Subject: Follicle harvesting robot for hair clinics

Hello,

We are a start-up that wants to take the hand work out of hair transplants. We need a robotic system that harvests follicles from the scalp: a wheeled cart with a robot arm and a camera-guided tool, and a separate chair for the patient. The makers of finished arms that we asked won't sell for surgery, so please design the arm too. We plan 50 systems a year, and the first must reach clinics soon.

The wounds must be no wider than 1.6 mm, and nothing may cut deeper than 5 mm. We want 500 grafts an hour, from the back and sides of the head without moving the cart. If someone presses stop or the mains fail, nothing sharp may stay in the scalp. Whatever touches blood must be sterile and used once. Staff should be able to lead the tool to its start by hand with 30 N.

The arm must carry 3.5 kg on an ISO 9409-1-31.5-4-M5 tool face, as we may hang other tools there later.

The chair carries 1,350 N on its seat. It must fit people whose seat-to-face height differs by 150 mm, and it must still adjust in a power cut.

Cart and chair must each pass an 800 mm doorway. Lifts and floors in small clinics limit the cart to 450 kg and the chair to 260 kg. There is one 208 V single-phase outlet, NEMA L6-20, from which we may draw 10 A. IEC 60601-1 applies.

We aim at a build cost of US$90,000 a system, and can put no more than US$50,000 into tooling before the first sale. How and where things are made is up to you.

Regards,
Head of product

The designer's answer:

**What the scalp and the clinic ask**

At 500 grafts an hour each graft has 7.2 s for travel, aiming, cutting and suction. Hair leaves the skin at a slant that changes over the head, so the tool must take any angle. The arm's load case is the head at full reach; the chair's is 1,350 N on the seat.

**Score first, then core**

One sharp spinning punch could do the whole cut, but under the skin the roots splay and a sharp edge would sever them. So a sharp needle scores the skin and a blunt punch follows over it. The needle is 1.0 mm tube with two prongs. The punch is 1.4 mm tube, with a shoulder 4 mm behind its tip as a depth stop.

The needle must strike before the skin gives way. A 4 mm lead screw would need 7,500 rpm for 500 mm/s, reached within a 6 mm stroke. A small air cylinder does it simply: 38 mm² at 0.276 MPa gives 10.4 N, about 9 N after its return spring.

The punch needs control rather than speed, so it gets a ball screw: 2π × 0.027 N m / 4 mm is 42 N, about 38 N after losses. A spring of 0.3 N/mm pushes the slide back with 15 N at full feed and 9 N at home. When power goes, it draws punch and needle out together.

**Seeing the hair, leading the head**

One camera pair can't both find the area and measure a single hair. The wide pair sees 84 × 63 mm and the close pair 29 × 22 mm. Each pair sits in one milled block, dowelled to the side plate that also locates the needle slide. A six-axis force sensor between flange and head lets the arm follow a hand on the knob.

**An arm that leans over the patient**

A gantry would need a frame over the patient and still a tilting wrist. Five axes would aim a round punch, but the head is 418 mm long and the sixth axis turns it clear of shoulder and hose.

The links are 290 and 310 mm. Leaning the arm 30° forward moves the shoulder 375 × sin 30° = 188 mm toward the patient; longer links would gain the same reach but add torque at shoulder and elbow.

I estimate the head at up to 4.5 kg, centred 0.79 m from axis 2 at full reach: 35 N m, plus about 57 N m for the links. That is 92 of the drive's rated 99 N m. Axis 3 needs about 36 of its 40 N m. Both margins are slim for estimates, so head and links must be weighed before release, and lightened if they come out heavier.

Planetary gears with 1 arcmin of play would let the tool move 0.23 mm at 0.8 m. Axes 1 to 4 therefore use strain wave reducers with crossed roller bearings, hollow so that the harness runs through them. Each has a frameless motor, a brake and an absolute encoder.

**A slim wrist from bevel gears**

Hollow drives at axes 5 and 6 would make the wrist bulky beside the head. Two 38 mm gear motors sit in the forearm instead and drive through 4:1 bevel pairs. Disc springs close the axis 5 pair and the mitre pair of axis 6. The bevel pair of axis 6 keeps 0.05 mm of backlash. At its 30 mm radius, with the needle 104 mm off the axis, that is 0.17 mm on a reversal, which the cameras must correct.

**Weight low, arm on its own column**

The cart's 20 mm floor plate weighs 96 kg and the ballast above it 54 kg. About the front feet they hold back 77 kg m. I estimate 25 kg of arm and head beyond axis 2, at most 0.8 m ahead of the feet: 20 kg m.

The arm stands on a 127 × 6 mm tube, welded to floor and shelf but free of the top frame, so the covers don't carry its reactions.

**A chair that tips about the head**

Tipping the patient about a hinge under the seat would move the head away from the tool. A real hinge at head height would stand where the arm works. So the cradle has two curved keels that roll about a centre at the head, 1,050 mm above the floor, through 7°. Fixed and eccentric rollers pinch each keel, so a load of either sign meets no play.

Electric columns would stop in a power cut. Four hand cranks with oil pumps move seat, head rest, tilt and floor locks. The seat travels 40 mm and the head rest 140 mm.

**Processes without expensive tools**

- The five arm links are sand cast in A356 and milled at their joints. Milling them from solid would cut most of the block away, and die casting dies don't pay at 50 a year.
- Head shells, cowl and arm covers are sintered PA12, which needs no mould. This asks for even walls, open undersides and rounded thin edges.
- The cart's top and the chair's base cover are too large for that and are vacuum formed in ABS.
- Frames are laser-cut plate and sawn tube, welded.

Bought parts include motors, reducers, cameras, pumps, controller, computer, oil columns and castors.

**Leads, air and blood**

The arm's cores are tied in a trumpet at each end of every hollow joint, and twist between. The head's trunk, four camera leads, air and suction run in a 40 mm hose outside the arm. The price is range: axis 1 is limited to −90° to 30° so that the hose keeps slack.

Needle, punch, seals, gland and graft trap are single-use. Needle and punch go in from the front, the gland through the head's door and the trap through a side hatch. A septum closes the needle's tail before it passes the piston.

**Building and reaching it again**

The arm is built on a stand, from the base outward, each drive going in as a tested cartridge. It is lowered through the cart's top and bolted down, then the cowl closes round it. Behind the rear panel, three screws free each side panel. A selector and hold-to-run button under the front hatch release one arm brake at a time. Windows in the chair's base plate reach oil unions, rollers and thrust screws.

**Check against the brief**
The changes required below before release aren't in the model yet: it still has the longer needle and prongs, the 4 mm recess and the locating pin pressed into the flange.

- Wound 1.6 mm: to be tested. The punch is 1.4 mm, so its tip may run out of true by 0.1 mm at most.
- Depth 5 mm: met in the normal cycle, needle 3 mm and punch 4 mm. Missed in a fault: a needle that is still out while the punch feeds, or while the patient moves toward it, could reach 7 mm. The piston's position sensor guards only against the first. Before release the needle must be made 2.2 mm shorter, so that it stands 0.8 mm past the punch and not 3: 4 + 0.8 = 4.8 mm in either fault. Its prongs must be ground back from 1.4 to 0.4 mm, or they would leave the scored ring open, and whether the punch still follows so shallow a cut cleanly has to be tested.
- 500 grafts an hour: to be tested. The slide's 40 mm out and back takes 0.4 s at 100 mm/s.
- Back and sides from one place: to be tested within the hose's limits.
- Withdrawal on stop: to be tested. I expect 8 N of drag and weight against 15 N in the skin, but only 9 N near home.
- Single use: met for every part in the blood's path; that septum and seals keep blood out of spindle and piston is to be tested. Sterility isn't shown: a way to sterilise and pack these parts must be chosen and validated.
- Leading with 30 N: to be tested.
- Payload 3.5 kg: met for holding, on estimated link masses: 84 of 99 N m at axis 2, with the payload's centre 0.12 m off the tool face. Our own head may exceed 3.5 kg and must then run at reduced acceleration, which is still to be worked out.
- Tool face: met in its bolt circle, threads and the recess's diameter. The recess is 4 mm deep, so a tool's spigot must be shorter. The 5 mm locating pin is pressed in and stays, so other tools need a hole for it. Before release the recess must be cut to the standard's full depth, once the metal left under it is worked out, and the pin pressed into our head's adapter instead, with a sliding fit in the flange.
- Seat 1,350 N: to be tested; the column is rated at 2,500 N.
- 150 mm of fit: met, about 177 mm upright.
- Adjusts in a power cut: met, as all four movements are cranked by hand.
- Doorway 800 mm: met by the chair, at 700 mm. The cart is 673 mm over turned castors, but with the arm parked on it this is to be tested.
- Mass: met, 396 of 450 kg for the cart and 227 of 260 kg for the chair.
- Supply 10 A: 8.6 A at 230 V is 9.5 A at 208 V before losses. That is close, so to be tested. The arm's input is capped at 5.2 A, which rules out all axes at full power together. Losses above 5% would pass 10 A, and this cap must then come down.
- IEC 60601-1: to be tested; an isolation transformer feeds everything beyond the mains contactor.
- Cost and tooling: not costed, so neither US$90,000 a system nor US$50,000 of tooling is shown. Printed covers, laser-cut frames and sand casting serve them. Prices and delivery times for made and bought parts, casting patterns and forming moulds must be gathered; they also decide how soon the first system can ship.

design.py (build123d, millimetres) builds the pieces and their assembly, and ends with product, the parts list, where each made piece names the folder of its shop programs. Its other words: bodies: what moves as one, the first standing still; joins: how the copies of a body hold; joints: a tree, each at 0 in the pose drawn; stops: copies that meet at the end of a range; loops: pins that close a linkage; couples: gears, screws, belts and cables; springs: their two ends; cables: drawn only; order: each copy with the way it comes from, and how far; show: about six seconds of the product at work; beside: lies by the product; carries: the load of its use; yearly: how many are made in a year; spec: the ratings, loads, sizes and flows of such a product; drives: what moves each axis; tools: tool points with their payload. Part 1 of 6:

FILE: design.py
"""Hair follicle harvesting robot: cart, six-axis arm, needle head and patient chair."""
import math
from bisect import bisect
from functools import cache
from itertools import accumulate, groupby
from types import SimpleNamespace as Sizes

from build123d import *


UP, DOWN = (Align.CENTER, Align.CENTER, Align.MIN), (Align.CENTER, Align.CENTER, Align.MAX)
CUT = Mode.SUBTRACT
X, Y, Z = Vector(1, 0, 0), Vector(0, 1, 0), Vector(0, 0, 1)
SIDES = (-1, 1)
FLIP = Rot(180, 0, 0)
TO_X, TO_Y = Rot(0, 90, 0), Rot(-90, 0, 0)  # turn a piece's z along +x or +y
FROM_X, FROM_Y = Rot(0, -90, 0), Rot(90, 0, 0)  # and along -x or -y
UPRIGHT = Location(Plane.YZ)  # stands a flat piece up, with its x along y and its y along z
PITCH = {2: 0.4, 2.5: 0.45, 3: 0.5, 4: 0.7, 5: 0.8, 6: 1, 8: 1.25, 10: 1.5, 12: 1.75, 16: 2}
CLEAR = {2: 2.4, 2.5: 2.9, 3: 3.4, 4: 4.5, 5: 5.5, 6: 6.6, 8: 9, 10: 11, 12: 13.5, 16: 17.5}
CAP_HEAD = {2: (3.8, 1.5), 2.5: (4.5, 2), 3: (5.5, 2.5), 4: (7, 3), 5: (8.5, 4), 6: (10, 5), 8: (13, 6), 10: (16, 8), 12: (18, 10)}  # across, key
BEARINGS = {"688": (8, 16, 5), "6800": (10, 19, 5), "6804": (20, 32, 7), "6805": (25, 37, 7), "6806": (30, 42, 7), "6902": (15, 28, 7), "6903": (17, 30, 7)}
LEAD_IN = 0.5
BOND = 0.05  # play of a bonded seat
SLIP = 0.04  # play of a pilot
TIGHT = 0.02  # interference of a press fit; bearing rings go in wet with retaining compound
SNUG = 0.02  # play of a dowel in the piece that lifts off it, and of a bearing's outer ring that slides in and is bonded
DOWEL, SLOT_FLOAT = 4, 0.5  # the second: how far a dowel may stand off the middle of its slot
LOCK_WASHER, LUG_THICK, LUG_TAIL = 0.7, 0.8, 2  # the last: in thread diameters
GLUE_LINE = 0.1  # between curved faces that are bonded
EDGE_BREAK = 0.3  # of a cut edge that a hand meets
PRINT_EDGE = 0.6  # radius of a printed edge that would otherwise run out to nothing


# ---------------------------------------------------------------- Features that many pieces share

def sin(degrees):
    return math.sin(math.radians(degrees))


def cos(degrees):
    return math.cos(math.radians(degrees))


def tan(degrees):
    return math.tan(math.radians(degrees))


def bolt_circle(across, count, z=0, start=0):
    return [Pos(across / 2 * cos(start + 360 * k / count), across / 2 * sin(start + 360 * k / count), z) for k in range(count)]


def corners(x, y, z=0):
    return [Pos(i * x, j * y, z) for i in SIDES for j in SIDES]


def outline(points):
    """A face within the points; a third number rounds that corner."""
    with BuildSketch(mode=Mode.PRIVATE) as sketch:
        with BuildLine():
            Polyline([p[:2] for p in points], close=True)
        make_face()
        for x, y, radius in [p for p in points if len(p) > 2]:
            fillet(sketch.vertices().sort_by_distance((x, y, 0))[0], radius)
    face = sketch.sketch.face()
    return face if face.normal_at().Z > 0 else -face


def rounded(face, radius):
    """The face with all its outer corners rounded."""
    return offset(offset(face, -radius, mode=Mode.PRIVATE), radius, mode=Mode.PRIVATE).face()


def prism(face, plane, start, end):
    """The face, drawn on the plane, from start to end along the plane's normal."""
    return Solid.extrude(plane.offset(start) * face, plane.z_dir * (end - start))


def spun(profile):
    """A solid of revolution about z through (diameter, z); a third number chamfers that corner."""
    flat, points = [Vector(p[0] / 2, 0, p[1]) for p in profile], []
    for k, (here, given) in enumerate(zip(flat, profile)):
        points += [here + (other - here).normalized() * given[2] for other in (flat[k - 1], flat[(k + 1) % len(flat)])] if len(given) > 2 else [here]
    return Solid.revolve(Face(Wire.make_polygon(points)), 360, Axis.Z)


def rod(d, start, end, at=Location()):
    return at * Solid.make_cylinder(d / 2, abs(end - start), Plane.XY.offset(min(start, end)))


def block(x, y, z):
    """A box between the two values of x, of y and of z."""
    return Solid.make_box(*(abs(b - a) for a, b in (x, y, z)), Plane((min(x), min(y), min(z))))


def drill(places, d, depth):
    """Holes that start at the places and run down their z."""
    add([rod(d, -depth, 0, at) for at in places], mode=CUT)


def ream(places, d, depth):
    """Blind dowel holes, with the drill's point."""
    add([at * spun([(0, 0), (d, 0), (d, -depth), (0, -depth - 0.3 * d)]) for at in places], mode=CUT)


def tap(places, m, depth):
    """Blind threads, with the tap drill two pitches deeper."""
    core, floor = m - PITCH[m], -depth - 2 * PITCH[m]
    add([at * spun([(0, 0), (m, 0), (m, -depth), (core, -depth), (core, floor), (0, floor)]) for at in places], mode=CUT)


def flat_piece(face, thick, *holes):
    """A plate on z = 0; holes: (places, diameter)."""
    with BuildPart() as plate:
        add(prism(face, Plane.XY, 0, thick))
        for places, d in holes:
            drill([Pos(at.position.X, at.position.Y, thick) for at in places], d, thick)
    return plate.part


def flat_of(d, deep, start, end):
    """What a flat takes off a shaft along z, on its +x side; a hub's bore keeps as much."""
    return block((d / 2 - deep, d / 2 + 0.5), (-math.sqrt(d * deep) - 0.5, math.sqrt(d * deep) + 0.5), (start, end))


def oblong(x, y, radius=0):
    """A rectangle between the two values of x and of y."""
    return outline([(u, v, radius)[:3 if radius else 2] for u, v in ((x[0], y[0]), (x[1], y[0]), (x[1], y[1]), (x[0], y[1]))])


def disc(d, x=0, y=0):
    return Pos(x, y) * Face(Wire.make_circle(d / 2))


def slot(a, b, wide):
    with BuildSketch(mode=Mode.PRIVATE) as sketch:
        with Locations(Pos((a[0] + b[0]) / 2, (a[1] + b[1]) / 2)):
            SlotCenterToCenter(math.dist(a, b), wide, math.degrees(math.atan2(b[1] - a[1], b[0] - a[0])))
    return sketch.sketch.face()


def pierced(face, *windows):
    return face.cut(*windows).faces()[0]


def band(points, thick):
    """The section of a strip that is bent along the points; a third number is the radius of that bend, at the strip's middle."""
    flat = [Vector(p[0], p[1]) for p in points]
    ways = [(b - a).normalized() for a, b in zip(flat, flat[1:])]

    def edge(side):
        for here, given, a, b in zip(flat, points, ways[:1] + ways, ways + ways[-1:]):
            spot = here + Z.cross(a + b) * (side * thick / 2 / (1 + a.dot(b)))
            yield spot.X, spot.Y, *(radius - side * math.copysign(thick / 2, a.cross(b).Z) for radius in given[2:])
    return outline([*edge(1), *list(edge(-1))[::-1]])


def spots(points, z=0):
    return [Pos(x, y, z) for x, y in points]


def eased(rows, count):
    """Rows at even steps of their first number, on curves that pass through the given ones and never overshoot them."""
    steps = [b[0] - a[0] for a, b in zip(rows, rows[1:])]
    rates = [[(v - u) / h for u, v in zip(a, b)] for a, b, h in zip(rows, rows[1:], steps)]
    slopes = [rates[0], *([2 * p * q / (p + q) if p * q > 0 else 0 for p, q in zip(a, b)] for a, b in zip(rates, rates[1:])), rates[-1]]
    out = []
    for i in range(count):
        s = rows[0][0] + i * sum(steps) / (count - 1)
        k = min(bisect([r[0] for r in rows], s), len(steps)) - 1
        t, h = (s - rows[k][0]) / steps[k], steps[k]
        out.append([(1 + 2 * t) * (1 - t) ** 2 * a + t * (1 - t) ** 2 * h * p + t * t * (3 - 2 * t) * b + t * t * (t - 1) * h * q
                    for a, b, p, q in zip(rows[k], rows[k + 1], slopes[k], slopes[k + 1])])
    return out


def oval(a, b, n=2, count=32, start=-90):
    """Points at even steps round a superellipse with half axes a and b; n is 2 for an ellipse and 6 for a near square."""
    turns = [start + k / 2 for k in range(721)]
    fine = [Vector(a * cos(t), b * sin(t)) / (abs(cos(t)) ** n + abs(sin(t)) ** n) ** (1 / n) for t in turns]
    run = [0, *accumulate((q - p).length for p, q in zip(fine, fine[1:]))]
    spots = [(bisect(run, s) - 1, s) for s in (run[-1] * k / count for k in range(count))]
    return [tuple(fine[i] + (fine[i + 1] - fine[i]) * ((s - run[i]) / (run[i + 1] - run[i])))[:2] for i, s in spots]


def flattened(ring):
    middle = sum(ring, Vector()) / len(ring)
    normal = sum(((p - middle).cross(q - middle) for p, q in zip(ring, ring[1:] + ring[:1])), Vector()).normalized()
    return [p - normal * (p - middle).dot(normal) for p in ring]


def hull(rings, inset=0):
    """A smooth solid lofted through closed rings of points; inset moves its skin inward by that much."""
    rings, count = [[Vector(p) for p in ring] for ring in rings], len(rings[0])
    normal = lambda i, j: (rings[i][(j + 1) % count] - rings[i][j - 1]).cross(rings[min(i + 1, len(rings) - 1)][j] - rings[max(i - 1, 0)][j]).normalized()
    half = len(rings) // 2
    out = math.copysign(1, normal(half, 0).dot(rings[half][0] - rings[half][count // 2]))
    moved = [[p - normal(i, j) * (out * inset) for j, p in enumerate(ring)] for i, ring in enumerate(rings)]
    moved[0], moved[-1] = flattened(moved[0]), flattened(moved[-1])
    return Solid.make_loft([Wire([Edge.make_spline(ring, periodic=True, parameters=list(range(count + 1)))]) for ring in moved])


def along(rows, count, columns=slice(None)):
    """Rows at even steps along the curve that their columns describe."""
    run = [0, *accumulate(math.dist(a[columns], b[columns]) for a, b in zip(rows, rows[1:]))]
    return [row[1:] for row in eased([(s, *row) for s, row in zip(run, rows)], count)]


def dome(rows, inset=0, count=14):
    """A cover lofted through rows (height, half length along x, half width, middle x, middle y)."""
    return hull([[(x + u, y + v, z) for u, v in oval(a, b, count=24)] for z, a, b, x, y in along(rows, count)], inset)


def closed_curve(points, count):
    """Points on a smooth closed curve through the given ones, closer where those are closer."""
    closed = [points[-1], *points, *points[:2]]
    run = [0, *accumulate(math.dist(a, b) ** 0.6 for a, b in zip(closed, closed[1:]))]
    fine = eased([(s, *p) for s, p in zip(run, closed)], 2001)
    return [Vector(*fine[round(2000 * (run[1] + (run[-2] - run[1]) * k / count) / run[-1])][1:]) for k in range(count)]


def softened(ring, times):
    for _ in range(times):
        ring = [(a + b * 2 + c) / 4 for a, b, c in zip(ring[-1:] + ring, ring, ring[1:] + ring[:1])]
    return ring


def one(*solids, less=()):
    """The solids joined, less the others."""
    whole = solids[0].fuse(*solids[1:]) if len(solids) > 1 else solids[0]
    for other in less:
        whole = Part(whole.solids()).cut(other)
    return Part(whole.solids())


def shared(a, *others):
    for other in others:
        a = Part(Part(a.solids()).intersect(other).solids())
    return a


def meeting(body, *parts):
    """The edges of a body along which its parts meet."""
    skins = [Shell(part.faces()) for part in parts]
    return [edge for edge in body.edges() if all(skin.distance_to(edge @ t) < 0.01 for skin in skins for t in (0.3, 0.6))]


def blunted(body, skin, *walls):
    """The body with its edges rounded where the walls run out through the sloping skin."""
    body = body.solid()
    return body.fillet(PRINT_EDGE, [edge for wall in walls for edge in meeting(body, wall, skin)])


# ---------------------------------------------------------------- Standard parts

@cache
def make_cap_screw(m, length):
    across, key = CAP_HEAD[m]
    with BuildPart() as screw:
        add(spun([(0, -length), (m, -length), (m, 0), (across, 0), (across, m, m / 10), (0, m)]))
        with BuildSketch(Plane.XY.offset(m)):
            RegularPolygon(key / 2, 6, major_radius=False)
        extrude(amount=-m / 2, mode=CUT)
    return screw.part


@cache
def make_set_screw(m, length):
    with BuildPart() as screw:
        Cylinder(m / 2, length, align=DOWN)
        with BuildSketch():
            RegularPolygon(m / 4, 6, major_radius=False)
        extrude(amount=-min(m, length) / 2, mode=CUT)
    return screw.part


@cache
def make_sunk_screw(m, length):
    with BuildPart() as screw:
        add(spun([(0, -length), (m, -length), (m, -0.62 * m), (2.24 * m, 0), (0, 0)]))
        with BuildSketch():
            RegularPolygon(m / 3, 6, major_radius=False)
        extrude(amount=-m / 3, mode=CUT)
    return screw.part


@cache
def make_tapping_screw(d, length):
    with BuildPart() as screw:
        add(spun([(0, -length), (0.2 * d, -length), (d, 0.8 * d - length), (d, 0), (1.89 * d, 0), (1.89 * d, 0.83 * d, 0.3 * d), (0, 0.83 * d)]))
        with Locations((0, 0, 0.83 * d)):
            Box(d, d / 5, d * 0.7, mode=CUT)
            Box(d / 5, d, d * 0.7, mode=CUT)
    return screw.part


@cache
def make_button_screw(m, length):
    with BuildPart() as screw:
        add(spun([(0, -length), (m, -length), (m, 0), (1.75 * m + 0.6 * (m < 6), 0), (1.75 * m + 0.6 * (m < 6), 0.1 * m), (1.4 * m, 0.35 * m), (0.75 * m, 0.55 * m), (0, 0.55 * m)]))
        with BuildSketch(Plane.XY.offset(0.55 * m)):
            RegularPolygon(0.3 * m, 6, major_radius=False)
        extrude(amount=-m / 3, mode=CUT)
    return screw.part


SCREW_KINDS = {"Screw": (make_cap_screw, "ISO4762"), "Button screw": (make_button_screw, "ISO7380"), "Set screw": (make_set_screw, "ISO4026"), "Sunk screw": (make_sunk_screw, "ISO10642"), "Tapping screw": (make_tapping_screw, "TAPPING")}


@cache
def make_ring(bore, across, height):
    with BuildPart() as ring:
        Cylinder(across / 2, height, align=UP)
        drill([Pos(0, 0, height)], bore, height)
    return ring.part


@cache
def make_nut(bore, flats, high):
    with BuildPart() as nut:
        with BuildSketch():
            RegularPolygon(flats / 2, 6, major_radius=False)
            Circle(bore / 2, mode=CUT)
        extrude(amount=high)
    return nut.part


@cache
def make_shaft(d, start, end):
    with BuildPart() as shaft:
        add(rod(d, start, end))
    return shaft.part


@cache
def make_pin(d, length):
    with BuildPart() as pin:
        add(spun([(0, 0), (d, 0, d / 10), (d, length, d / 10), (0, length)]))
    return pin.part


@cache
def make_bearing_ring(size, outer):
    bore, across, wide = BEARINGS[size]
    race = bore + 0.32 * (across - bore)
    return make_ring(race + 0.4, across, wide) if outer else make_ring(bore, race, wide)


# ---------------------------------------------------------------- Book-keeping: pieces, copies, bodies, joins and the order of assembly

PIECES, MAKERS, PLACES, BODIES = {}, {}, {}, {"cart": []}
JOINS, JOINTS, COUPLES, DRIVES, STOPS, LOOPS, SPRINGS, CABLES, ORDER = [], [], [], [], [], [], [], [], []
WHITE, CREAM, BLUE, GREY, NAVY = "#f0ede6 paint", "#e6dfc4 paint", "#436b82 paint", "#c9c6bd paint", "#35506a"


def made(name, maker, material, finish, **more):
    PIECES[name], MAKERS[name] = {"folder": name.lower().replace(" ", "_"), "material": material, "finish": finish, **more}, maker
    return name


def bought(name, maker, sold_as, finish=None, grams=None, material=None, **more):
    given = {"bought": sold_as, "finish": finish, "grams": grams, "material": material, **more}
    PIECES[name], MAKERS[name] = {key: value for key, value in given.items() if value}, maker
    return name


def point(at, local=(0, 0, 0)):
    return [round(v, 4) for v in (at * Pos(*local)).position]


def heading(at, local=Z):
    return [round(v, 6) for v in (at * Pos(*local)).position - at.position]


def threads(places, m, depth, male=False):
    return [{"male": male, "d": m, "pitch": PITCH[m], "from": point(at), "to": point(at, (0, 0, -depth))} for at in places]


def copy_of(piece, at, body):
    PLACES.setdefault(piece, []).append(at)
    BODIES.setdefault(body, []).append(name := f"{piece}-{len(PLACES[piece])}")
    return name


def join(kind, copy, *others):
    JOINS.extend([copy, other, kind] for other in others)


def joint(name, kind, on, moves, at, limits=None, **more):
    """A joint about or along the z of the place."""
    JOINTS.append({"name": name, "type": kind, "on": on, "moves": moves, "at": point(at), "axis": heading(at), **({"range": list(limits)} if limits else {}), **more})


def via(body, at, *points):
    return [(body, Vector(point(at, spot))) for spot in points]


def bends(d, *legs):
    """The stations of a cable along straight runs between the points of its legs, with bends of four diameters where there is room."""
    (first, *_, last), stations = (points := sum(legs, [])), []
    runs = [b - a for (_, a), (_, b) in zip(points, points[1:])]
    for (body, here), a, b in zip(points[1:], runs, runs[1:]):
        back = min(4 * d * tan(a.get_angle(b) / 2) + 1, a.length / 2.05, b.length / 2.05)
        stations += [(body, here - a.normalized() * back, a), (body, here + b.normalized() * back, b)]
    return [(*first, runs[0]), *stations, (*last, runs[-1])]


def cable(d, finish, *legs):
    lead(d, finish, bends(d, *legs))


def lead(d, finish, stations):
    CABLES.append({"d": d, "finish": finish, "through": [[body, [round(v, 2) for v in spot], [round(v, 4) for v in Vector(way).normalized()]] for body, spot, way in stations]})


class Bench:
    """Steps of assembly. Places and ways are given in the bench's frame, and copies ride on its body."""

    def __init__(self, frame, body, steps=None):
        self.frame, self.body, self.steps = frame, body, [] if steps is None else steps

    def at(self, frame, body=None):
        return Bench(frame, body or self.body, self.steps)

    def step(self, names, way, travel, **more):
        """way: where it comes from, or a list of moves from its place outward."""
        moves = {"path": [heading(self.frame, move) for move in way]} if isinstance(way[0] if isinstance(way, list) else 0, tuple) else {"from": heading(self.frame, Vector(way).normalized()), "travel": travel}
        self.steps.append({"put": names, **moves, **more})
        return names

    def put(self, piece, at=Location(), way=Z, travel=60, body=None, **more):
        return self.step([copy_of(piece, self.frame * at, body or self.body)], way, travel, **more)[0]

    def unit(self, parts, at=Location(), way=Z, travel=60):
        """The parts (piece, body) of one bought unit, in one step."""
        return self.step([copy_of(piece, self.frame * at, body or self.body) for piece, body in parts], way, travel)

    def screws(self, m, length, places, body=None, finish="blackened steel", kind="Screw", then=(), lock="thread lock"):
        """then: the further moves that lead out of a closed room. Machine screws come with a dry locking patch, but for those that carry earth; in ABS, which thread lock would crack, it is of nylon."""
        maker, standard = SCREW_KINDS[kind]
        size = f"{'' if kind == 'Tapping screw' else 'M'}{m}x{length}"
        patch = f", {lock}" if lock and kind != "Tapping screw" else ""
        piece = bought(f"{kind} {size}{patch}", lambda: maker(m, length), f"{standard} {size}", finish)
        for way, alike in groupby(places, heading):
            self.step([copy_of(piece, self.frame * at, body or self.body) for at in alike], [tuple(Vector(way) * (length + 2)), *then] if then else Vector(way), length + 2)

    def pin(self, d, length, at, way, *seats, body=None, beyond=2, held="press"):
        """A dowel that is pressed or bonded into the seats; beyond: how much further than its length it has to come."""
        name = self.put(bought(f"Dowel {d}x{length}", lambda: make_pin(d, length), f"ISO2338 {d}x{length}"), at, way, length + beyond, body)
        join(held, name, *seats)
        return name

    def earth(self, m, length, at, wall=0):
        """A ring lug and a serrated washer on a screw of their own, which takes a nut where it passes a thin wall; the lug's tail points along the place's x."""
        bench, lug, over = self.at(self.frame * at), lambda: flat_piece(slot((0, 0), (LUG_TAIL * m, 0), 2 * m), LUG_THICK, ([Location()], m + 0.4)), Pos(0, 0, LOCK_WASHER + LUG_THICK)
        bench.put(bought(f"Earth lock washer M{m}", lambda: make_ring(m + 0.4, 2 * m - 1, LOCK_WASHER), f"serrated lock washer M{m}", "zinc steel", None, "spring steel"), travel=10)
        bench.put(bought(f"Earth lug M{m}", lug, f"earth ring lug M{m} for 2.5 mm2", "tin", None, "copper"), Pos(0, 0, LOCK_WASHER), travel=10)
        bench.screws(m, length, [Pos(0, 0, -wall) * FLIP if wall else over], finish="zinc steel", kind="Button screw" if wall else "Screw", lock=None)
        if wall:
            bench.put(bought("Earth nut", lambda: make_nut(6, 10, 5.2), "ISO4032 M6"), over, travel=15)

    def bearing(self, size, at, way, inner, outer, travel=30):
        rings = [bought(f"Bearing {size} {ring} ring", lambda out=ring == "outer": make_bearing_ring(size, out), f"BEARING {size}" if size != "6806" else "ball bearing 6806, 30 x 42 x 7") for ring in ("inner", "outer")]
        return self.unit(zip(rings, (inner, outer)), at, way, travel)

    def group(self, name, bench, way, travel, **more):
        """What was built on the other bench goes in as one."""
        ORDER.append({"group": name, "steps": bench.steps})
        self.step(["@" + name], way, travel, **more)


MAIN, ARM = Bench(Location(), "cart", ORDER), Bench(Location(), "cart")  # the arm is built, wired and calibrated on a stand of its own


# ================================================================ Arm

ARM_TILT = 30  # the arm leans toward the cart's front
RING_AT = (-119, 74, 1134)  # middle of the seam between base and shoulder
SHOULDER_HEIGHT, UPPER_ARM, SIDE_OFFSET, FOREARM, FLANGE = 375, 290, 20, 310, 70
BASE_HEIGHT = 185
POSE = (27, 27.5, 73, -24, 91, 15)
# These are the bare arm's ranges. Within them the head can reach cart, forearm and hose ring, and the hose can come taut. With head and hose on, the
# controller's limits are set to -90 to 30, 0 to 35, 30 to 85, -60 to 0, 30 to 100 and -60 to 60, in all of which the hose keeps slack
RANGES = ((-180, 180), (-127.5, 127.5), (-142.5, 142.5), (-270, 270), (-122, 133), (-270, 270))
HEAD_ASIDE = {"axis 4": -90 - POSE[3], "axis 6": 180}  # the elbow folds all the way once the wrist has turned the head aside
SPEEDS = (435, 410, 540, 995, 1065, 1445)
SEAM = 1  # gap between two links
SEAM_2, SEAM_3, SEAM_4 = 155, 66, 136  # axis 2 and axis 3: from axis 1; axis 4: from the elbow
CAST_WALL, LINK_FLOOR, CAST_STOCK = 7, 8, 3

FOOT = Pos(*RING_AT) * Rot(ARM_TILT, 0, 0) * Pos(0, 0, -BASE_HEIGHT)
LINK_1 = FOOT * Pos(0, 0, SHOULDER_HEIGHT) * Rot(0, 0, POSE[0])
LINK_2 = LINK_1 * Rot(0, POSE[1], 0)
LINK_3 = LINK_2 * Pos(0, SIDE_OFFSET, UPPER_ARM) * Rot(0, POSE[2], 0)
LINK_4 = LINK_3 * Rot(0, 0, POSE[3])
WRIST = LINK_4 * Pos(0, 0, FOREARM)
LINK_5 = WRIST * Rot(0, POSE[4], 0)
LINK_6 = LINK_5 * Pos(0, 0, FLANGE) * Rot(0, 0, POSE[5])

# ---------------------------------------------------------------- Drives of axes 1 to 4: z = 0 is the reducer's seat, and its output looks up

RING_THICK, SEAL_WIDE, HOUSING_FLANGE, ENCODER_HIGH, SEAT_LAND, BRAKE_FLAT = 10, 8, 5, 6, 16, 0.7
WINDING, WINDING_GAP = 5, 2  # height of the end turns, and the air between them and any metal
SEAT_PIN, OUT_PIN = 7, 6  # how far the dowels sit in the casting and in the reducer's output
DIAMOND = (3, 5.3)  # diagonals of a diamond pin's relief: it keeps two lands of 0.8, and may stand 0.09 off the bolt circle
ZERO_D = 3.2  # a hole on each side of a joint's seam: at the axis' zero, a gauge with two pins enters both
GUIDE_NECK, GUIDE_WALL, GUIDE_FLARE, GUIDE_LIP = (2, 5), 1.5, 3, 0.3  # a cable guide's neck, from and to; radius of its mouth; how far its throat stands in over the sleeve's edge


def drive_sizes(**given):
    s = Sizes(**given)
    s.face = s.out_z + RING_THICK  # where the next link lies
    s.mouth_z = s.face - SEAM
    s.stack_top = s.in_z - WINDING - 2
    s.stack_foot = s.stack_top - s.stack
    s.hub_end = s.in_z - (s.in_screw - s.in_m - 1)
    s.web = min(s.hub_end - s.in_m - 1, s.stack_foot - WINDING - WINDING_GAP)
    s.brake_top = s.web - 8
    s.brake_foot = s.brake_top - s.brake_high
    s.end = s.brake_foot - ENCODER_HIGH
    s.journal, s.bearing_d = BEARINGS[s.bearing][:2]
    s.flange_holes = bolt_circle(s.pcd, 12, s.flange, 15)
    s.out_holes = bolt_circle(s.out_pcd, s.out_n, s.out_z)
    s.seat_pin, s.out_pin = Pos(s.pcd / 2, 0), bolt_circle(s.out_pcd, 1, 0, 180 / s.out_n)[0]
    s.in_holes = [at * FLIP for at in bolt_circle(s.in_pcd, 6, s.in_z)]
    s.housing_holes = [at * FLIP for at in bolt_circle(s.housing_pcd, 4, -s.depth, 45)]
    s.brake_holes = [at * FLIP for at in bolt_circle(s.brake_pcd, 3, s.brake_top, 30)]
    s.throat = s.sleeve - 2 - 2 * GUIDE_LIP
    s.earth = Pos(0, -s.out_pcd / 2 - 10, LINK_FLOOR)  # the stud in the floor of the next link
    return s


DRIVE = {
    32: drive_sizes(ratio=50, rated=99, peak=216, od=147, flange=11, pcd=132, m=5, screw=20, body=115, depth=32.5, out_z=25, out_d=97, out_pcd=72, out_n=12, out_m=5,
                    in_z=-39.5, in_d=48, in_pcd=41, in_m=4, in_screw=45, bore=30, stator=85, stack=30, gap=63, rotor=51, torque=3.1, watts=750, bearing="6806",
                    housing_pcd=104, housing_m=4, brake_high=18, brake_pcd=72, brake=4, sleeve=22, mouth=150, land=130, pilot=40, grams=(3100, 1000, 200, 600, 250, 520)),
    25: drive_sizes(ratio=50, rated=40, peak=98, od=115, flange=9, pcd=102, m=4, screw=16, body=90, depth=17.5, out_z=18, out_d=76, out_pcd=57, out_n=12, out_m=4,
                    in_z=-23.5, in_d=39, in_pcd=33, in_m=3, in_screw=25, bore=24, stator=71, stack=13, gap=55, rotor=44, torque=1.15, watts=400, bearing="6805",
                    housing_pcd=82.5, housing_m=3, brake_high=12, brake_pcd=60, brake=2, sleeve=18, mouth=118, land=100, pilot=34, grams=(1250, 450, 110, 220, 90, 260)),
    20: drive_sizes(ratio=30, rated=15, peak=27, od=95, flange=8, pcd=84, m=4, screw=16, body=74, depth=25.5, out_z=19, out_d=62, out_pcd=46, out_n=8, out_m=4,
                    in_z=-31.5, in_d=33, in_pcd=27.5, in_m=3, in_screw=30, bore=18, stator=56, stack=18, gap=42, rotor=34, torque=0.75, watts=200, bearing="6804",
                    housing_pcd=66.5, housing_m=3, brake_high=16, brake_pcd=48, brake=1, sleeve=14, mouth=98, land=80, pilot=28, grams=(970, 320, 90, 170, 60, 200)),
}
SEAT_1 = Pos(0, 0, BASE_HEIGHT - DRIVE[32].face)  # in the base
SEAT_2 = Pos(0, SEAM_2 - DRIVE[32].face, 0) * TO_Y  # in the shoulder
SEAT_3 = Pos(0, SEAM_3 + DRIVE[25].face, UPPER_ARM) * FROM_Y  # in the upper arm
SEAT_4 = Pos(0, 0, SEAM_4 - DRIVE[20].face)  # in the elbow


@cache
def make_reducer_housing(size):
    s = DRIVE[size]
    with BuildPart() as case:
        add(spun([(s.bore + 6, -s.depth - 2), (s.stator, -s.depth - 2, LEAD_IN), (s.stator, -s.depth), (s.body, -s.depth, 0.8), (s.body, 0), (s.od, 0), (s.od, s.flange), (s.body, s.flange),
                  (s.body, s.out_z - 3, 0.8), (s.out_d + 0.2, s.out_z - 3), (s.out_d + 0.2, 2), (s.bore + 6, 2)]))
        drill(s.flange_holes, CLEAR[s.m], s.flange)
        add(rod(DOWEL + SLIP, 0, s.flange, s.seat_pin), mode=CUT)
        drill(s.housing_holes, s.housing_m, 10)
    return case.part


@cache
def make_diamond_pin():
    """Its upper half bears only along the bolt circle, so it clocks the reducer and leaves the centring to the pilot."""
    x, y = (across / 2 for across in DIAMOND)
    with BuildPart() as pin:
        add(make_pin(DOWEL, 2 * SEAT_PIN))
        diamond = outline([(-x, 0), (0, -y), (x, 0), (0, y)])
        add(one(rod(2 * DOWEL, SEAT_PIN, 2 * SEAT_PIN), less=[prism(diamond, Plane.XY, 0, 2 * SEAT_PIN)]), mode=CUT)
    return pin.part


@cache
def make_reducer_output(size):
    s = DRIVE[size]
    with BuildPart() as disc:
        add(spun([(s.bore + 6, 2.1), (s.out_d, 2.1), (s.out_d, s.out_z, LEAD_IN), (s.bore + 6, s.out_z)]))
        drill(s.out_holes, s.out_m, 10)
        drill([s.out_pin * Pos(0, 0, s.out_z)], DOWEL + SNUG, OUT_PIN + 1)
    return disc.part


@cache
def make_reducer_input(size):
    s = DRIVE[size]
    with BuildPart() as shaft:
        add(spun([(s.bore, s.in_z), (s.in_d, s.in_z, LEAD_IN), (s.in_d, -s.depth - 2.1), (s.bore + 5.8, -s.depth - 2.1), (s.bore + 5.8, s.out_z - 1), (s.bore, s.out_z - 1)]))
        drill(s.in_holes, s.in_m, s.in_m + 1.6)
    return shaft.part


@cache
def make_stator(size):
    s = DRIVE[size]
    low, high, out, within = s.stack_foot, s.stack_top, s.stator - 2 - 2 * WINDING_GAP, s.gap + 2.6
    with BuildPart() as stator:
        add(spun([(s.gap, low), (within, low), (within, low - WINDING, 1), (out, low - WINDING, 1), (out, low), (s.stator, low), (s.stator, high), (out, high),
                  (out, high + WINDING, 1), (within, high + WINDING, 1), (within, high), (s.gap, high)]))
    return stator.part


@cache
def make_rotor(size):
    s = DRIVE[size]
    with BuildPart() as rotor:
        add(rod(s.gap - 1.2, s.stack_foot - 1, s.stack_top + 2))
        drill([Location()], s.rotor, -s.end)
    return rotor.part


@cache
def make_rotor_shaft(size):
    s = DRIVE[size]
    bore, seat, collar, journal = s.sleeve + 2, s.rotor - BOND, s.rotor + 4, s.journal + TIGHT / 2
    with BuildPart() as shaft:
        add(spun([(bore, s.end, LEAD_IN), (journal, s.end, LEAD_IN), (journal, s.web - 1), (s.journal + 1.8, s.web - 1), (s.journal + 1.8, s.hub_end), (seat, s.hub_end, LEAD_IN),
                  (seat, s.stack_top + 2), (collar, s.stack_top + 2), (collar, s.in_z + 2), (s.in_d + SLIP, s.in_z + 2, LEAD_IN), (s.in_d + SLIP, s.in_z), (bore, s.in_z, LEAD_IN)]))
        drill(bolt_circle(s.in_pcd, 6, s.in_z), CLEAR[s.in_m], s.in_z - s.hub_end)
        add(flat_of(s.journal, BRAKE_FLAT, s.end, s.brake_top), mode=CUT)
    return shaft.part


@cache
def make_motor_housing(size):
    s = DRIVE[size]
    top, wall, bore = -s.depth, s.stator + 4.6, s.stator + BOND
    with BuildPart() as housing:
        add(spun([(bore, top, LEAD_IN), (s.body - 1, top, LEAD_IN), (s.body - 1, top - HOUSING_FLANGE), (wall, top - HOUSING_FLANGE), (wall, s.brake_top, LEAD_IN), (s.bearing_d - TIGHT, s.brake_top, LEAD_IN),
                  (s.bearing_d - TIGHT, s.web - 1), (s.bearing_d - 2.4, s.web - 1), (s.bearing_d - 2.4, s.web), (s.stator - 2, s.web), (s.stator - 2, s.stack_foot), (bore, s.stack_foot)]))
        drill(bolt_circle(s.housing_pcd, 4, top, 45), CLEAR[s.housing_m], HOUSING_FLANGE)
        drill(s.brake_holes, 3, s.web - s.brake_top)
        drill([Pos(0, s.brake_pcd / 2 - 2, s.web)], 5.5, s.web - s.brake_top)  # way of the motor's lead
    return housing.part


def make_drive_ring(size, low, high, room):
    """The fixed part of a brake or an encoder: a ring on three screws, with a notch for the motor's lead."""
    s = DRIVE[size]
    with BuildPart() as ring:
        add(rod(s.brake_pcd + 8, low, high))
        drill([Location()], room, -low)
        drill(bolt_circle(s.brake_pcd, 3, high, 30), CLEAR[3], high - low)
        add(block((-3.5, 3.5), (s.brake_pcd / 2 - 5.5, s.brake_pcd), (low, high)), mode=CUT)
    return ring.part


@cache
def make_brake_body(size):
    s = DRIVE[size]
    with BuildPart() as brake:
        add(make_drive_ring(size, s.brake_foot, s.brake_top, s.bearing_d - 2.4))
        add(rod(s.brake_pcd - 13, s.brake_top - 6.1, s.brake_top - 2.9), mode=CUT)
    return brake.part


@cache
def make_brake_disc(size):
    s = DRIVE[size]
    with BuildPart() as disc:
        add([rod(s.journal + 4, s.brake_foot, s.brake_top), rod(s.brake_pcd - 14, s.brake_top - 6, s.brake_top - 3)])
        drill([Location()], s.journal - TIGHT / 2, -s.end)
        add(flat_of(s.journal, BRAKE_FLAT, s.brake_foot, s.brake_top))
    return disc.part


@cache
def make_encoder_reader(size):
    s = DRIVE[size]
    return make_drive_ring(size, s.end, s.brake_foot, s.journal + 10.6)


@cache
def make_encoder_ring(size):
    s = DRIVE[size]
    with BuildPart() as ring:
        add(rod(s.journal + 10, s.end + 1, s.brake_foot - 1))
        add(rod(s.journal + 4, s.end + 1, s.brake_foot))
        drill([Location()], s.journal + BOND, -s.end)
    return ring.part


def ring_slot(size):
    """The dowel's way through an output ring: it points at the axis, so the dowel only clocks the ring and the pilot centres it."""
    spot = DRIVE[size].out_pin.position
    return slot(*(tuple(spot + spot.normalized() * side * SLOT_FLOAT)[:2] for side in SIDES), DOWEL + SNUG)


@cache
def make_output_ring(size):
    """Carries the next link on a pilot, and is the land of the joint's seal."""
    s = DRIVE[size]
    low, bore = s.out_z - 2.5, s.sleeve + BOND
    with BuildPart() as ring:
        add(spun([(bore, s.out_z, LEAD_IN), (s.out_d + SLIP, s.out_z), (s.out_d + SLIP, low, LEAD_IN), (s.land, low, 1), (s.land, s.face, LEAD_IN), (s.pilot - SLIP, s.face),
                  (s.pilot - SLIP, s.face + 4, LEAD_IN), (bore, s.face + 4, 1)]))
        drill(bolt_circle(s.out_pcd, s.out_n, s.face), CLEAR[s.out_m], RING_THICK)
        add(prism(ring_slot(size), Plane.XY, s.out_z, s.face), mode=CUT)
    return ring.part


@cache
def make_cable_sleeve(size):
    s = DRIVE[size]
    with BuildPart() as sleeve:
        add(rod(s.sleeve, s.end, s.face + 3))
        add(rod(s.sleeve - 2, s.end, s.face + 3), mode=CUT)
    return sleeve.part


@cache
def make_cable_guide(size, on_encoder):
    """A trumpet that keeps the harness off one end of a sleeve. A tie round its neck grips the cores through two windows, so that they twist inside the sleeve and don't slide."""
    s, (low, high) = DRIVE[size], GUIDE_NECK
    throat, top = s.throat / 2, high + GUIDE_FLARE
    neck, rim = throat + GUIDE_WALL, throat + GUIDE_FLARE + GUIDE_WALL
    clear, foot = s.journal / 2 + 1, s.journal / 2 + 6.5 if on_encoder else s.pilot / 2 - 1
    seat = [(throat, 0.6, 1), (clear, 0.6), (clear, 0)] if on_encoder else [(throat, 0, 1)]  # the first clears the rotor shaft's end
    with BuildPart() as guide:
        revolve(Plane.XZ * outline([*seat, (foot, 0), (foot, low), (neck, low), (neck, high), (rim, high), (rim, top, 1), (throat, top, GUIDE_FLARE)]), Axis.Z)
        add(block((-throat / 2, throat / 2), (-rim, rim), GUIDE_NECK), mode=CUT)
    return guide.part


@cache
def make_shaft_seal(size):
    s = DRIVE[size]
    low, high, rim, lip = s.mouth_z - SEAL_WIDE, s.mouth_z, s.mouth + 0.3, s.land - 0.6  # as sold: the rim is oversize, and the lip stretches over its land
    with BuildPart() as seal:
        add(spun([(rim, low, LEAD_IN), (rim, high), (s.land + 2, high), (lip, low + 2.5), (lip, low + 1.5), (s.land + 4, low), (s.land + 6, high - 2), (s.mouth - 4, high - 2), (s.mouth - 4, low)]))
    return seal.part


def drive_room(size, inside, low):
    """The core of a casting round a drive, with stock on the seat; below the seat it widens to inside."""
    s = DRIVE[size]
    mouth, land = s.mouth - 2 * CAST_STOCK, s.body - 2 * CAST_STOCK
    return spun([(0, s.face + 25), (mouth, s.face + 25), (mouth, CAST_STOCK, 3), (land, CAST_STOCK), (land, -SEAT_LAND + CAST_STOCK), (inside, -SEAT_LAND - (inside - land) / 4), (inside, low), (0, low)])


def zero_hole(size, at):
    floor = DRIVE[size].mouth / 2 + 2.5
    add(at * TO_X * spun([(0, floor - 0.9), (ZERO_D, floor), (ZERO_D, floor + 18), (0, floor + 18)]), mode=CUT)


def drive_seat(size, at):
    """Machines the bores, threads and dowel hole that take a drive."""
    s = DRIVE[size]
    add(at * spun([(0, s.face), (s.mouth + 2, s.face), (s.mouth + 2, s.mouth_z), (s.mouth, s.mouth_z - 1), (s.mouth, s.mouth_z - SEAL_WIDE), (s.od + 1, s.mouth_z - SEAL_WIDE), (s.od + 1, 0),
                   (s.body + SLIP + 1, 0), (s.body + SLIP, -LEAD_IN), (s.body + SLIP, -SEAT_LAND - 3), (0, -SEAT_LAND - 3)]), mode=CUT)
    tap([at * hole for hole in bolt_circle(s.pcd, 12, 0, 15)], s.m, 2.2 * s.m)
    drill([at * s.seat_pin], DOWEL - TIGHT, SEAT_PIN + 1)
    zero_hole(size, at * Pos(0, 0, s.mouth_z - SEAL_WIDE / 2))


def link_room(size, at):
    """The core through a link's floor, with stock in the pilot's bore."""
    return rod(DRIVE[size].pilot - 2 * CAST_STOCK, -25, LINK_FLOOR + 1, at)


def link_seat(size, at, earthed=True):
    """Machines the pilot's bore, the screw and dowel holes and the earth stud's thread in a link's floor, whose face lies at the place."""
    s = DRIVE[size]
    add(at * spun([(0, 0), (s.pilot + 1, 0), (s.pilot, LEAD_IN), (s.pilot, LINK_FLOOR + 1), (0, LINK_FLOOR + 1)]), mode=CUT)
    drill([at * hole for hole in bolt_circle(s.out_pcd, s.out_n, LINK_FLOOR)], CLEAR[s.out_m], LINK_FLOOR)
    add(rod(DOWEL + SNUG, 0, LINK_FLOOR, at * s.out_pin), mode=CUT)
    if earthed:
        drill([at * s.earth], 4, LINK_FLOOR)
    zero_hole(size, at * Pos(0, 0, 5))


# ---------------------------------------------------------------- Base, under the cowl

BASE_D, BASE_FOOT_D, BASE_FOOT_THICK, BASE_DRAFT = 172, 226, 18, 1.2
BASE_BOLTS = corners(65, 78, BASE_FOOT_THICK)
BASE_DOWELS, BASE_DOWEL_HOLE = bolt_circle(204, 2, BASE_FOOT_THICK), 8.05
BASE_SOCKETS = [Rot(0, 0, turn) * Pos(85.5, 0, 52) * TO_X for turn in (66, 90, 114)]  # each serves two axes; its spot face lies 2 or more under the cast skin
SOCKET_THREAD, SOCKET_SPOT = (20, 1.5, 10), 28  # the first: diameter, pitch, length
PLUG_GRIP = Pos(40, 0, 46) * TO_X  # where the cable leaves a plug, downward
COWL_SCREWS = {side: [Rot(0, 0, side * turn) * Pos(BASE_D / 2 + 0.5, 0, 166) * TO_X for turn in (20, 160)] for side in SIDES}  # of its front and rear half


def base_outer(extra=0):
    top, across = BASE_HEIGHT - SEAM + extra, lambda z: BASE_D + 2 * (BASE_HEIGHT - z) * tan(BASE_DRAFT)
    return spun([(0, -extra), (BASE_FOOT_D + extra / 18, -extra), (BASE_FOOT_D - 1, BASE_FOOT_THICK), (across(BASE_FOOT_THICK), BASE_FOOT_THICK, 3), (across(top), top), (0, top)])


def base_room():
    return SEAT_1 * drive_room(32, BASE_D - 2 * CAST_WALL, -SEAT_1.position.Z - 25)


def base_slot():
    """The second dowel's way through the foot: it points at the first, and takes up the error in their pitch."""
    return slot(*((BASE_DOWELS[1].position.X + side * SLOT_FLOAT, 0) for side in SIDES), BASE_DOWEL_HOLE)


@cache
def make_base():
    with BuildPart() as base:
        add(base_outer())
        add(base_room(), mode=CUT)
        drive_seat(32, SEAT_1)
        drill(BASE_BOLTS, CLEAR[12], BASE_FOOT_THICK)
        drill(BASE_DOWELS[:1], BASE_DOWEL_HOLE, BASE_FOOT_THICK)
        add(prism(base_slot(), Plane.XY, 0, BASE_FOOT_THICK), mode=CUT)
        add([rod(SOCKET_SPOT, 0, 5, at) for at in BASE_SOCKETS], mode=CUT)
        drill(BASE_SOCKETS, SOCKET_THREAD[0], 12)
        tap(sum(COWL_SCREWS.values(), []), 5, 7)
    return base.part


@cache
def make_arm_socket():
    d, _, long = SOCKET_THREAD
    with BuildPart() as socket:
        add(spun([(0, -long), (d, -long, 1), (d, 0), (26, 0), (26, 5), (23, 5), (23, 20), (19, 20), (19, 6), (0, 6)]))
    return socket.part


@cache
def make_arm_plug():
    """z = 0 is its socket's."""
    with BuildPart() as plug:
        add(spun([(0, 6), (19 + TIGHT, 6, LEAD_IN), (19 + TIGHT, 20), (23.2, 20), (23.2, 8), (27, 8), (27, 26), (24, 26), (24, 59, 2), (0, 59)]))
        add(PLUG_GRIP * spun([(0, -40), (22, -40), (22, -8), (16, 0), (0, 0)]))
    return plug.part


# ---------------------------------------------------------------- Shoulder: a column and a barrel, mitred under the blue cover

SHOULDER_FOOT = BASE_HEIGHT - SHOULDER_HEIGHT
COLUMN_PROFILE = [(177, 0), (181, 3), (181, 9), (176, 12), (176, 22), (173, 26), (170, 78), (167, 81), (163, 150), (163, 290)]  # diameter, height over the seam
BARREL_D = 160
SHOULDER_LID = Pos(0, -5, 5) * Rot(45, 0, 0) * Rot(0, 0, 90)  # the cover's seat; its x runs up the mitre
SHOULDER_LID_HALF, LID_RIM = (114, 80), 17
SHOULDER_LID_SCREWS = [Pos(-103, 0), Pos(36, 67), Pos(36, -67)]
SHOULDER_LID_ROWS = [(-4, 115.5, 81.5, 0, 0), (6, 112.5, 79, 0, 0), (18, 102, 70, 1, 0), (33, 81, 54, 4, 0), (39.5, 56, 37, 5, 0), (42, 24, 16, 5, 0)]
COVER_WALL, COVER_SEAT = 2.5, 4


def shoulder_outer(extra=0):
    column = spun([(0, SHOULDER_FOOT - extra), *([(COLUMN_PROFILE[0][0], SHOULDER_FOOT - extra)] if extra else []), *((d, SHOULDER_FOOT + z) for d, z in COLUMN_PROFILE), (0, SHOULDER_FOOT + COLUMN_PROFILE[-1][1])])
    return one(Rot(0, 0, 90) * column, rod(BARREL_D, -30, SEAM_2 - SEAM + extra, TO_Y * Rot(0, 0, 90)), less=[SHOULDER_LID * block((-300, 300), (-300, 300), (extra, 300))])


def shoulder_room():
    column = rod(COLUMN_PROFILE[-1][0] - 2 * CAST_WALL, SHOULDER_FOOT + LINK_FLOOR, 100, Rot(0, 0, 90))
    inside = one(column, SEAT_2 * Rot(0, 0, 90) * drive_room(32, BARREL_D - 2 * CAST_WALL - 4, -150), less=[SHOULDER_LID * block((-300, 300), (-300, 300), (-12, 300))])
    window = prism(Face(Wire([Edge.make_ellipse(*(half - LID_RIM for half in SHOULDER_LID_HALF))])), Plane(SHOULDER_LID), -13, 25)
    return one(inside, window, link_room(32, Pos(0, 0, SHOULDER_FOOT)))


@cache
def make_shoulder():
    with BuildPart() as shoulder:
        add(shoulder_outer())
        add(shoulder_room(), mode=CUT)
        drive_seat(32, SEAT_2)
        link_seat(32, Pos(0, 0, SHOULDER_FOOT))
        tap([SHOULDER_LID * at for at in SHOULDER_LID_SCREWS], 4, 8)
    return shoulder.part


def joint_cover(outer, inner, screws):
    """A shell on z = 0 with sunk seats for its screws."""
    wells = [rod(13, COVER_SEAT, 80, at) for at in screws]
    with BuildPart() as cover:
        add(blunted(one(outer, less=[one(inner, less=[rod(17, -10, 80, at) for at in screws]), block((-400, 400), (-400, 400), (-20, 0)), *wells]), outer, *wells))
        drill([at * Pos(0, 0, COVER_SEAT) for at in screws], 4.8, COVER_SEAT)  # ISO 273 coarse
    return cover.part


@cache
def make_shoulder_cover():
    return joint_cover(dome(SHOULDER_LID_ROWS), dome(SHOULDER_LID_ROWS, COVER_WALL), SHOULDER_LID_SCREWS)


# ---------------------------------------------------------------- Upper arm: a cored box between two barrels, with a cover on its outer side

ARM_RADII, ARM_BOSS_D, ARM_DRAFT, ARM_PARTING = (80, 67), 130, 1.5, 158
ARM_INNER = [(-99, SEAM_2), (84, SEAM_2), (226, 84), (380, 84)]  # height, y: it slants in toward the elbow
ARM_LID = Pos(0, 206, 0) * Rot(7, 0, 0) * Rot(-90, 0, 0) * Rot(0, 0, -90)  # the cover's seat; its x runs up the arm
ARM_WINDOWS = (104, 94)
ARM_FEED = 6  # the wall at the elbow's end is so much thicker, and feeds the drive's seat as the casting freezes
ARM_LID_SCREWS = [Pos(x, side * y) for x, y in ((-38, 54), (145, 60), (324, 46)) for side in SIDES]
ARM_LID_HIGH = 20
ARM_FLANK = math.degrees(math.asin((ARM_RADII[0] - ARM_RADII[1]) / UPPER_ARM))
CLAMP_SEAT = Rot(0, ARM_FLANK, 0) * Pos(-ARM_RADII[0], 181, 0) * FROM_X * Rot(0, 0, -11)  # on the arm's back; its x runs up the arm
CLAMP_SCREWS = [Pos(10, 0), Pos(150, 0), Pos(278, 0)]


def arm_outline(inset, long=UPPER_ARM):
    with BuildSketch(mode=Mode.PRIVATE) as sketch:
        low, high = (r - inset for r in ARM_RADII)
        ends = [(low * sin(ARM_FLANK), low * cos(ARM_FLANK)), (long + high * sin(ARM_FLANK), high * cos(ARM_FLANK))]
        with BuildLine():
            ThreePointArc(ends[0], (-low, 0), (ends[0][0], -ends[0][1]))
            ThreePointArc(ends[1], (long + high, 0), (ends[1][0], -ends[1][1]))
            for side in SIDES:
                Line(*((x, side * y) for x, y in ends))
        make_face()
    return sketch.sketch.face()


def arm_slab(inset, floor, roof, long=UPPER_ARM):
    """The arm's outline with draft both ways from the parting, between its inner face and the cover's seat."""
    rings = [(Pos(0, y, 0) * TO_Y * Rot(0, 0, -90) * arm_outline(inset + abs(ARM_PARTING - y) * tan(ARM_DRAFT), long)).outer_wire() for y in (70, ARM_PARTING, 235)]
    inner = prism(outline([(0, -99), *((y + floor, z + floor / 4) for z, y in ARM_INNER), (0, 380)]), Plane.YZ, -99, 99)
    return one(Solid.make_loft(rings, ruled=True), less=[inner, ARM_LID * block((-150, 450), (-99, 99), (roof, 99))])


def upper_arm_outer(extra=0):
    mouth, root = DRIVE[25].mouth_z + extra, SEAM_3 + DRIVE[25].face - ARM_INNER[-1][1] - 22
    boss = SEAT_3 * spun([(0, mouth), (ARM_BOSS_D - 3, mouth), (ARM_BOSS_D, root), (0, root)])
    pad = TO_Y * spun([(0, SEAM_2 - extra), (2 * ARM_RADII[0] - 2, SEAM_2 - extra), (2 * ARM_RADII[0] - 1, SEAM_2 + 1), (0, SEAM_2 + 1)])
    return one(arm_slab(0, 0, extra), boss, *[pad] * bool(extra))

def upper_arm_room():
    windows = [rod(d, 150 + 16 * (z == 0), 250, Pos(0, 0, z) * TO_Y) for d, z in zip(ARM_WINDOWS, (0, UPPER_ARM))]
    way = block((-14, 14), (150, 250), (UPPER_ARM - 110, UPPER_ARM - 30))  # the harness leaves the box here
    box = one(arm_slab(CAST_WALL + 1, LINK_FLOOR, -11, UPPER_ARM - ARM_FEED), less=[SEAT_3 * rod(ARM_BOSS_D - 6, -SEAT_LAND - 2, 40)])
    return one(box, *windows, SEAT_3 * drive_room(25, 100, -40), way, link_room(32, Pos(0, SEAM_2, 0) * TO_Y))


@cache
def make_upper_arm():
    with BuildPart() as arm:
        add(upper_arm_outer())
        add(upper_arm_room(), mode=CUT)
        drive_seat(25, SEAT_3)
        link_seat(32, Pos(0, SEAM_2, 0) * TO_Y)
        tap([ARM_LID * at for at in ARM_LID_SCREWS], 4, 8)
        drill([CLAMP_SEAT * at * Pos(0, 0, 1) for at in CLAMP_SCREWS], 5, 12)
    return arm.part


def arm_cover_body(inset):
    with BuildPart() as lid:
        add(prism(arm_outline(inset + 0.5, UPPER_ARM / cos(7)), Plane.XY, -5, ARM_LID_HIGH - inset))
        fillet(lid.faces().sort_by(Axis.Z)[-1].edges(), ARM_LID_HIGH - 2 - inset)
    return lid.part


ARM_LID_LAID = Rot(0, 90, 40)  # it lies across the printer's room


@cache
def make_upper_arm_cover():
    with BuildPart() as cover:
        add(ARM_LID_LAID * joint_cover(arm_cover_body(0), arm_cover_body(COVER_WALL), ARM_LID_SCREWS))
    return cover.part


# ---------------------------------------------------------------- Elbow

ELBOW_ROWS = [(-102, 64, 10, 6, 3), (-96, 66, 25, 6, 3.5), (-82, 68, 40, 5, 4), (-55, 69, 51, 3, 4), (-10, 70, 55, 1, 4), (40, 68, 56, 0, 3.3), (90, 62, 58, 0, 2.3), (125, 58, 57.5, 0, 2), (148, 57, 57, 0, 2)]  # z, half height, half width, middle y, fullness
ELBOW_FACE = SEAM_3 - SIDE_OFFSET
ELBOW_LID = Pos(6, -56, 3) * Rot(90, 0, 0) * Rot(0, 0, 90)  # the cover's seat; its x runs toward the wrist, its y upward
ELBOW_LID_HALF = (94, 67)
ELBOW_LID_SCREWS = [Pos(83, 0), Pos(-40, 50), Pos(-40, -50)]
ELBOW_LID_ROWS = [(-4, 95.5, 68, 0, 0), (7, 91.5, 66, 0, 0), (22, 81, 60, -1, -1), (38, 68, 52, -2, -3), (47, 61, 48, -2, -4), (50.5, 53, 41, -2, -4), (51.5, 40, 30, -2, -4)]
ELBOW_NUB = (12, -53, 22)  # x, y and radius of the swelling at the cover's lower edge


def elbow_body(inset):
    count = 22
    stations = [ELBOW_ROWS[0][0] + (ELBOW_ROWS[-1][0] - ELBOW_ROWS[0][0]) * (k / (count - 1)) ** 1.5 for k in range(count)]
    fine = eased(ELBOW_ROWS, 251)
    rows = [fine[round(z - ELBOW_ROWS[0][0])] for z in stations if z >= ELBOW_ROWS[0][0] + 1.3 * inset]
    return hull([[(u * (1 - inset / a), y + v * (1 - inset / b) - 0.03 * abs(u) * v / b * (n > 2.5), z) for u, v in oval(a, b, n, start=0)] for z, a, b, y, n in rows])


def elbow_drum(inset, low, high):
    return prism(Face(Wire([Edge.make_ellipse(*(half - inset for half in ELBOW_LID_HALF))])), Plane(ELBOW_LID), low, high)


def elbow_outer(extra=0):
    drum = Solid.make_loft([ELBOW_LID * Pos(0, 0, z) * Wire([Edge.make_ellipse(a, b)]) for z, a, b in ((-45, ELBOW_LID_HALF[0] - 6, ELBOW_LID_HALF[1] - 6), (0, *ELBOW_LID_HALF), (9, *ELBOW_LID_HALF))], ruled=True)
    barrel = TO_Y * spun([(0, 10), (ARM_BOSS_D - 2, 10), (ARM_BOSS_D - 2, ELBOW_FACE + 3), (0, ELBOW_FACE + 6)])
    rear = ELBOW_ROWS[0][0] + 0.1
    draft = prism(outline([(-99, rear + 99 * tan(ARM_DRAFT)), (0, rear), (99, rear + 99 * tan(ARM_DRAFT)), (0, rear - 99)]), Plane.XZ, -99, 99)
    return one(elbow_body(0), drum, barrel, less=[draft, *[rod(ARM_BOSS_D + 3, ELBOW_FACE, 70, TO_Y)] * (not extra), block((-99, 99), (-99, 99), (SEAM_4 - SEAM + extra, 200)), ELBOW_LID * block((-200, 200), (-99, 99), (extra, 30))])


def elbow_room():
    seat = SEAT_4.position.Z
    inside = one(elbow_body(CAST_WALL - 1), less=[block((-99, 99), (-99, 99), (seat - SEAT_LAND - 2, 200)), ELBOW_LID * block((-200, 200), (-99, 99), (-12, 30)),
                                                block((-99, 99), (ELBOW_FACE - LINK_FLOOR, 99), (-150, 150))])
    return one(inside, SEAT_4 * drive_room(20, 75, -40), elbow_drum(LID_RIM + 5, -20, 25), link_room(25, Pos(0, ELBOW_FACE, 0) * FROM_Y))


@cache
def make_elbow():
    with BuildPart() as elbow:
        add(elbow_outer())
        add(elbow_room(), mode=CUT)
        drive_seat(20, SEAT_4)
        link_seat(25, Pos(0, ELBOW_FACE, 0) * FROM_Y)
        tap([ELBOW_LID * at for at in ELBOW_LID_SCREWS], 4, 8)
    return elbow.part


@cache
def make_elbow_cover():
    x, y, radius = ELBOW_NUB
    nub = Pos(x, y, 8) * Rot(0, 0, 90) * Solid.make_sphere(radius)
    return joint_cover(one(dome(ELBOW_LID_ROWS), nub), dome(ELBOW_LID_ROWS, COVER_WALL), ELBOW_LID_SCREWS)


# ---------------------------------------------------------------- Forearm: round at the elbow, then faceted; it holds the two wrist motors

FOREARM_END, FOREARM_D = 246, 114
FOREARM_FACETS = [(SEAM_4 + 6, 62, 62, 18), (SEAM_4 + 26, 53, 50, 20), (FOREARM_END, 42.5, 47.5, 12)]  # z, half height, half width, corner cut
FOREARM_ROOM = (21.5, 41.5)  # half height, less 7.5, and half width at the mouth
WRIST_SCREWS, WRIST_DOWELS, WRIST_PIN = corners(34, 17.5, FOREARM_END), [Pos(side * 35, side * 28, FOREARM_END) for side in SIDES], 8  # the last: half a dowel's length
HOSE_RING_SEAT = Pos(-FOREARM_FACETS[1][1], 0, FOREARM_FACETS[1][0]) * Rot(0, math.degrees(math.atan(10.5 / 84)), 0) * Pos(0, 0, 20) * FROM_X  # on the forearm's top facet


def octagon(a, b, corner):
    return outline([(i * (a - corner * swap), j * (b - corner * (1 - swap))) for i, j, swap in ((1, 1, 0), (1, 1, 1), (-1, 1, 1), (-1, 1, 0), (-1, -1, 0), (-1, -1, 1), (1, -1, 1), (1, -1, 0))])


def forearm_outer(extra=0):
    (z0, a0, b0, c0), _, (z2, a2, b2, c2) = FOREARM_FACETS
    rows = [(SEAM_4 - extra, a0 + 2, b0 + 2, c0), *FOREARM_FACETS, *([(z2 + extra, a2 - 0.2, b2 - 0.2, c2)] if extra else [])]
    facets = Solid.make_loft([(Pos(0, 0, z) * octagon(a, b, c)).outer_wire() for z, a, b, c in rows], ruled=True)
    return shared(facets, spun([(0, SEAM_4 - 10), (FOREARM_D + 0.4, SEAM_4 - 10), (FOREARM_D - 4, FOREARM_END + 10), (0, FOREARM_END + 10)]))


def forearm_room():
    a, b = FOREARM_ROOM
    rows = [(SEAM_4 + LINK_FLOOR, 42, b + 0.5), (FOREARM_END - 36, 37, b + 0.5), (FOREARM_END - 16, a + 7.5, b), (FOREARM_END + 25, a + 7.5, b)]
    room = Solid.make_loft([(Pos(0, 0, z) * outline([(i * x, j * y, 20) for i, j in ((1, 1), (-1, 1), (-1, -1), (1, -1))])).outer_wire() for z, x, y in rows], ruled=True)
    return one(room, link_room(20, Pos(0, 0, SEAM_4)))


@cache
def make_forearm():
    with BuildPart() as forearm:
        add(forearm_outer())
        add(forearm_room(), mode=CUT)
        link_seat(20, Pos(0, 0, SEAM_4), earthed=False)  # it shares the wrist fork's stud
        tap(WRIST_SCREWS, 4, 10)
        drill(WRIST_DOWELS, DOWEL - TIGHT, WRIST_PIN + 1)
        drill([HOSE_RING_SEAT * Pos(0, side * 22, 0) for side in SIDES], 4, 16)
    return forearm.part


# ---------------------------------------------------------------- Wrist: the origin is where axes 4, 5 and 6 meet

WRIST_D, FORK_BACK, FORK_PLATE = 83, FOREARM_END - FOREARM, 8
FORK_GAP, FORK_HALF, WRIST_COVER = 22, 45.5, 3
PINION_Y, MOTOR_Y, WRIST_MOTOR = 32.5, 20.5, (38, 86)  # the last: diameter, length
GEAR_ROOM, CHEEK_WAY, CHEEK_BEARING, RETAINER, TRUNNION_COLLAR = 66, 35, (25, 32), 2, 28.5
FLANK_HALF, FLANK_DEEP, FLANGE_NOTCH = 26, 2.5, (46, 32)  # the pocket behind each cover; x and diameter of the notch that the flange swings into
PINION_TEETH, WHEEL_TEETH, WHEEL_BACK = 15, 60, 12  # module 1
MITRE_TEETH, MITRE_MODULE, MITRE_WIDE, MITRE_TIP, MITRE_BACK, MITRE_ROOM = 20, 1.5, 7, 31, 15.7, 32  # at axis 6's peak torque the roots bear 420 MPa
# Each pair is ground and lapped together, with BACKLASH at its mounting distance. Both cheek bearings float on disc springs, which draw the axis 5 pair and the mitre pair
# up to both flanks and yield to run-out: no play up to 10 N m about axis 5 and 2.4 about axis 6, beyond which a spring goes flat after 0.1. Axis 6's bevel pair keeps its backlash, 0.17 at the needle
BACKLASH, OIL_FILM, SHIM = 0.05, 0.005, 0.5  # the second lies between the flanks of a sprung pair
MESH_SPRING, MESH_TRAVEL, MESH_PRELOAD = (30.5, 36.6, 0.7), 0.1, {5: (1.1, 250), 6: (0.9, 80)}  # bore, across, thickness; travel left; free height, and newtons as fitted
CHEEK_SEAT, RETAINER_SEAT = 37.01, CHEEK_BEARING[1] + MESH_SPRING[2] + MESH_TRAVEL
CHEEK_SHOULDER = CHEEK_BEARING[0] - 2 * MESH_TRAVEL
HUB_HALF, HUB_RADIUS, HUB_FLAT, HUB_PILOT = 21.5, 40, 25.5, 2
NOSE_D, NOSE_END, NOSE_PILOT, NOSE_FOOT, NOSE_PLATE = 41, 58, 36, 22, (27, 21, 33)  # the last: half length, half width, top; its sides and the fork's are the gauge faces of axis 5's zero
NOSE_BEARINGS, NOSE_SHOULDER, NOSE_SCREWS = (23, 49), 27, corners(21.5, 14.5)
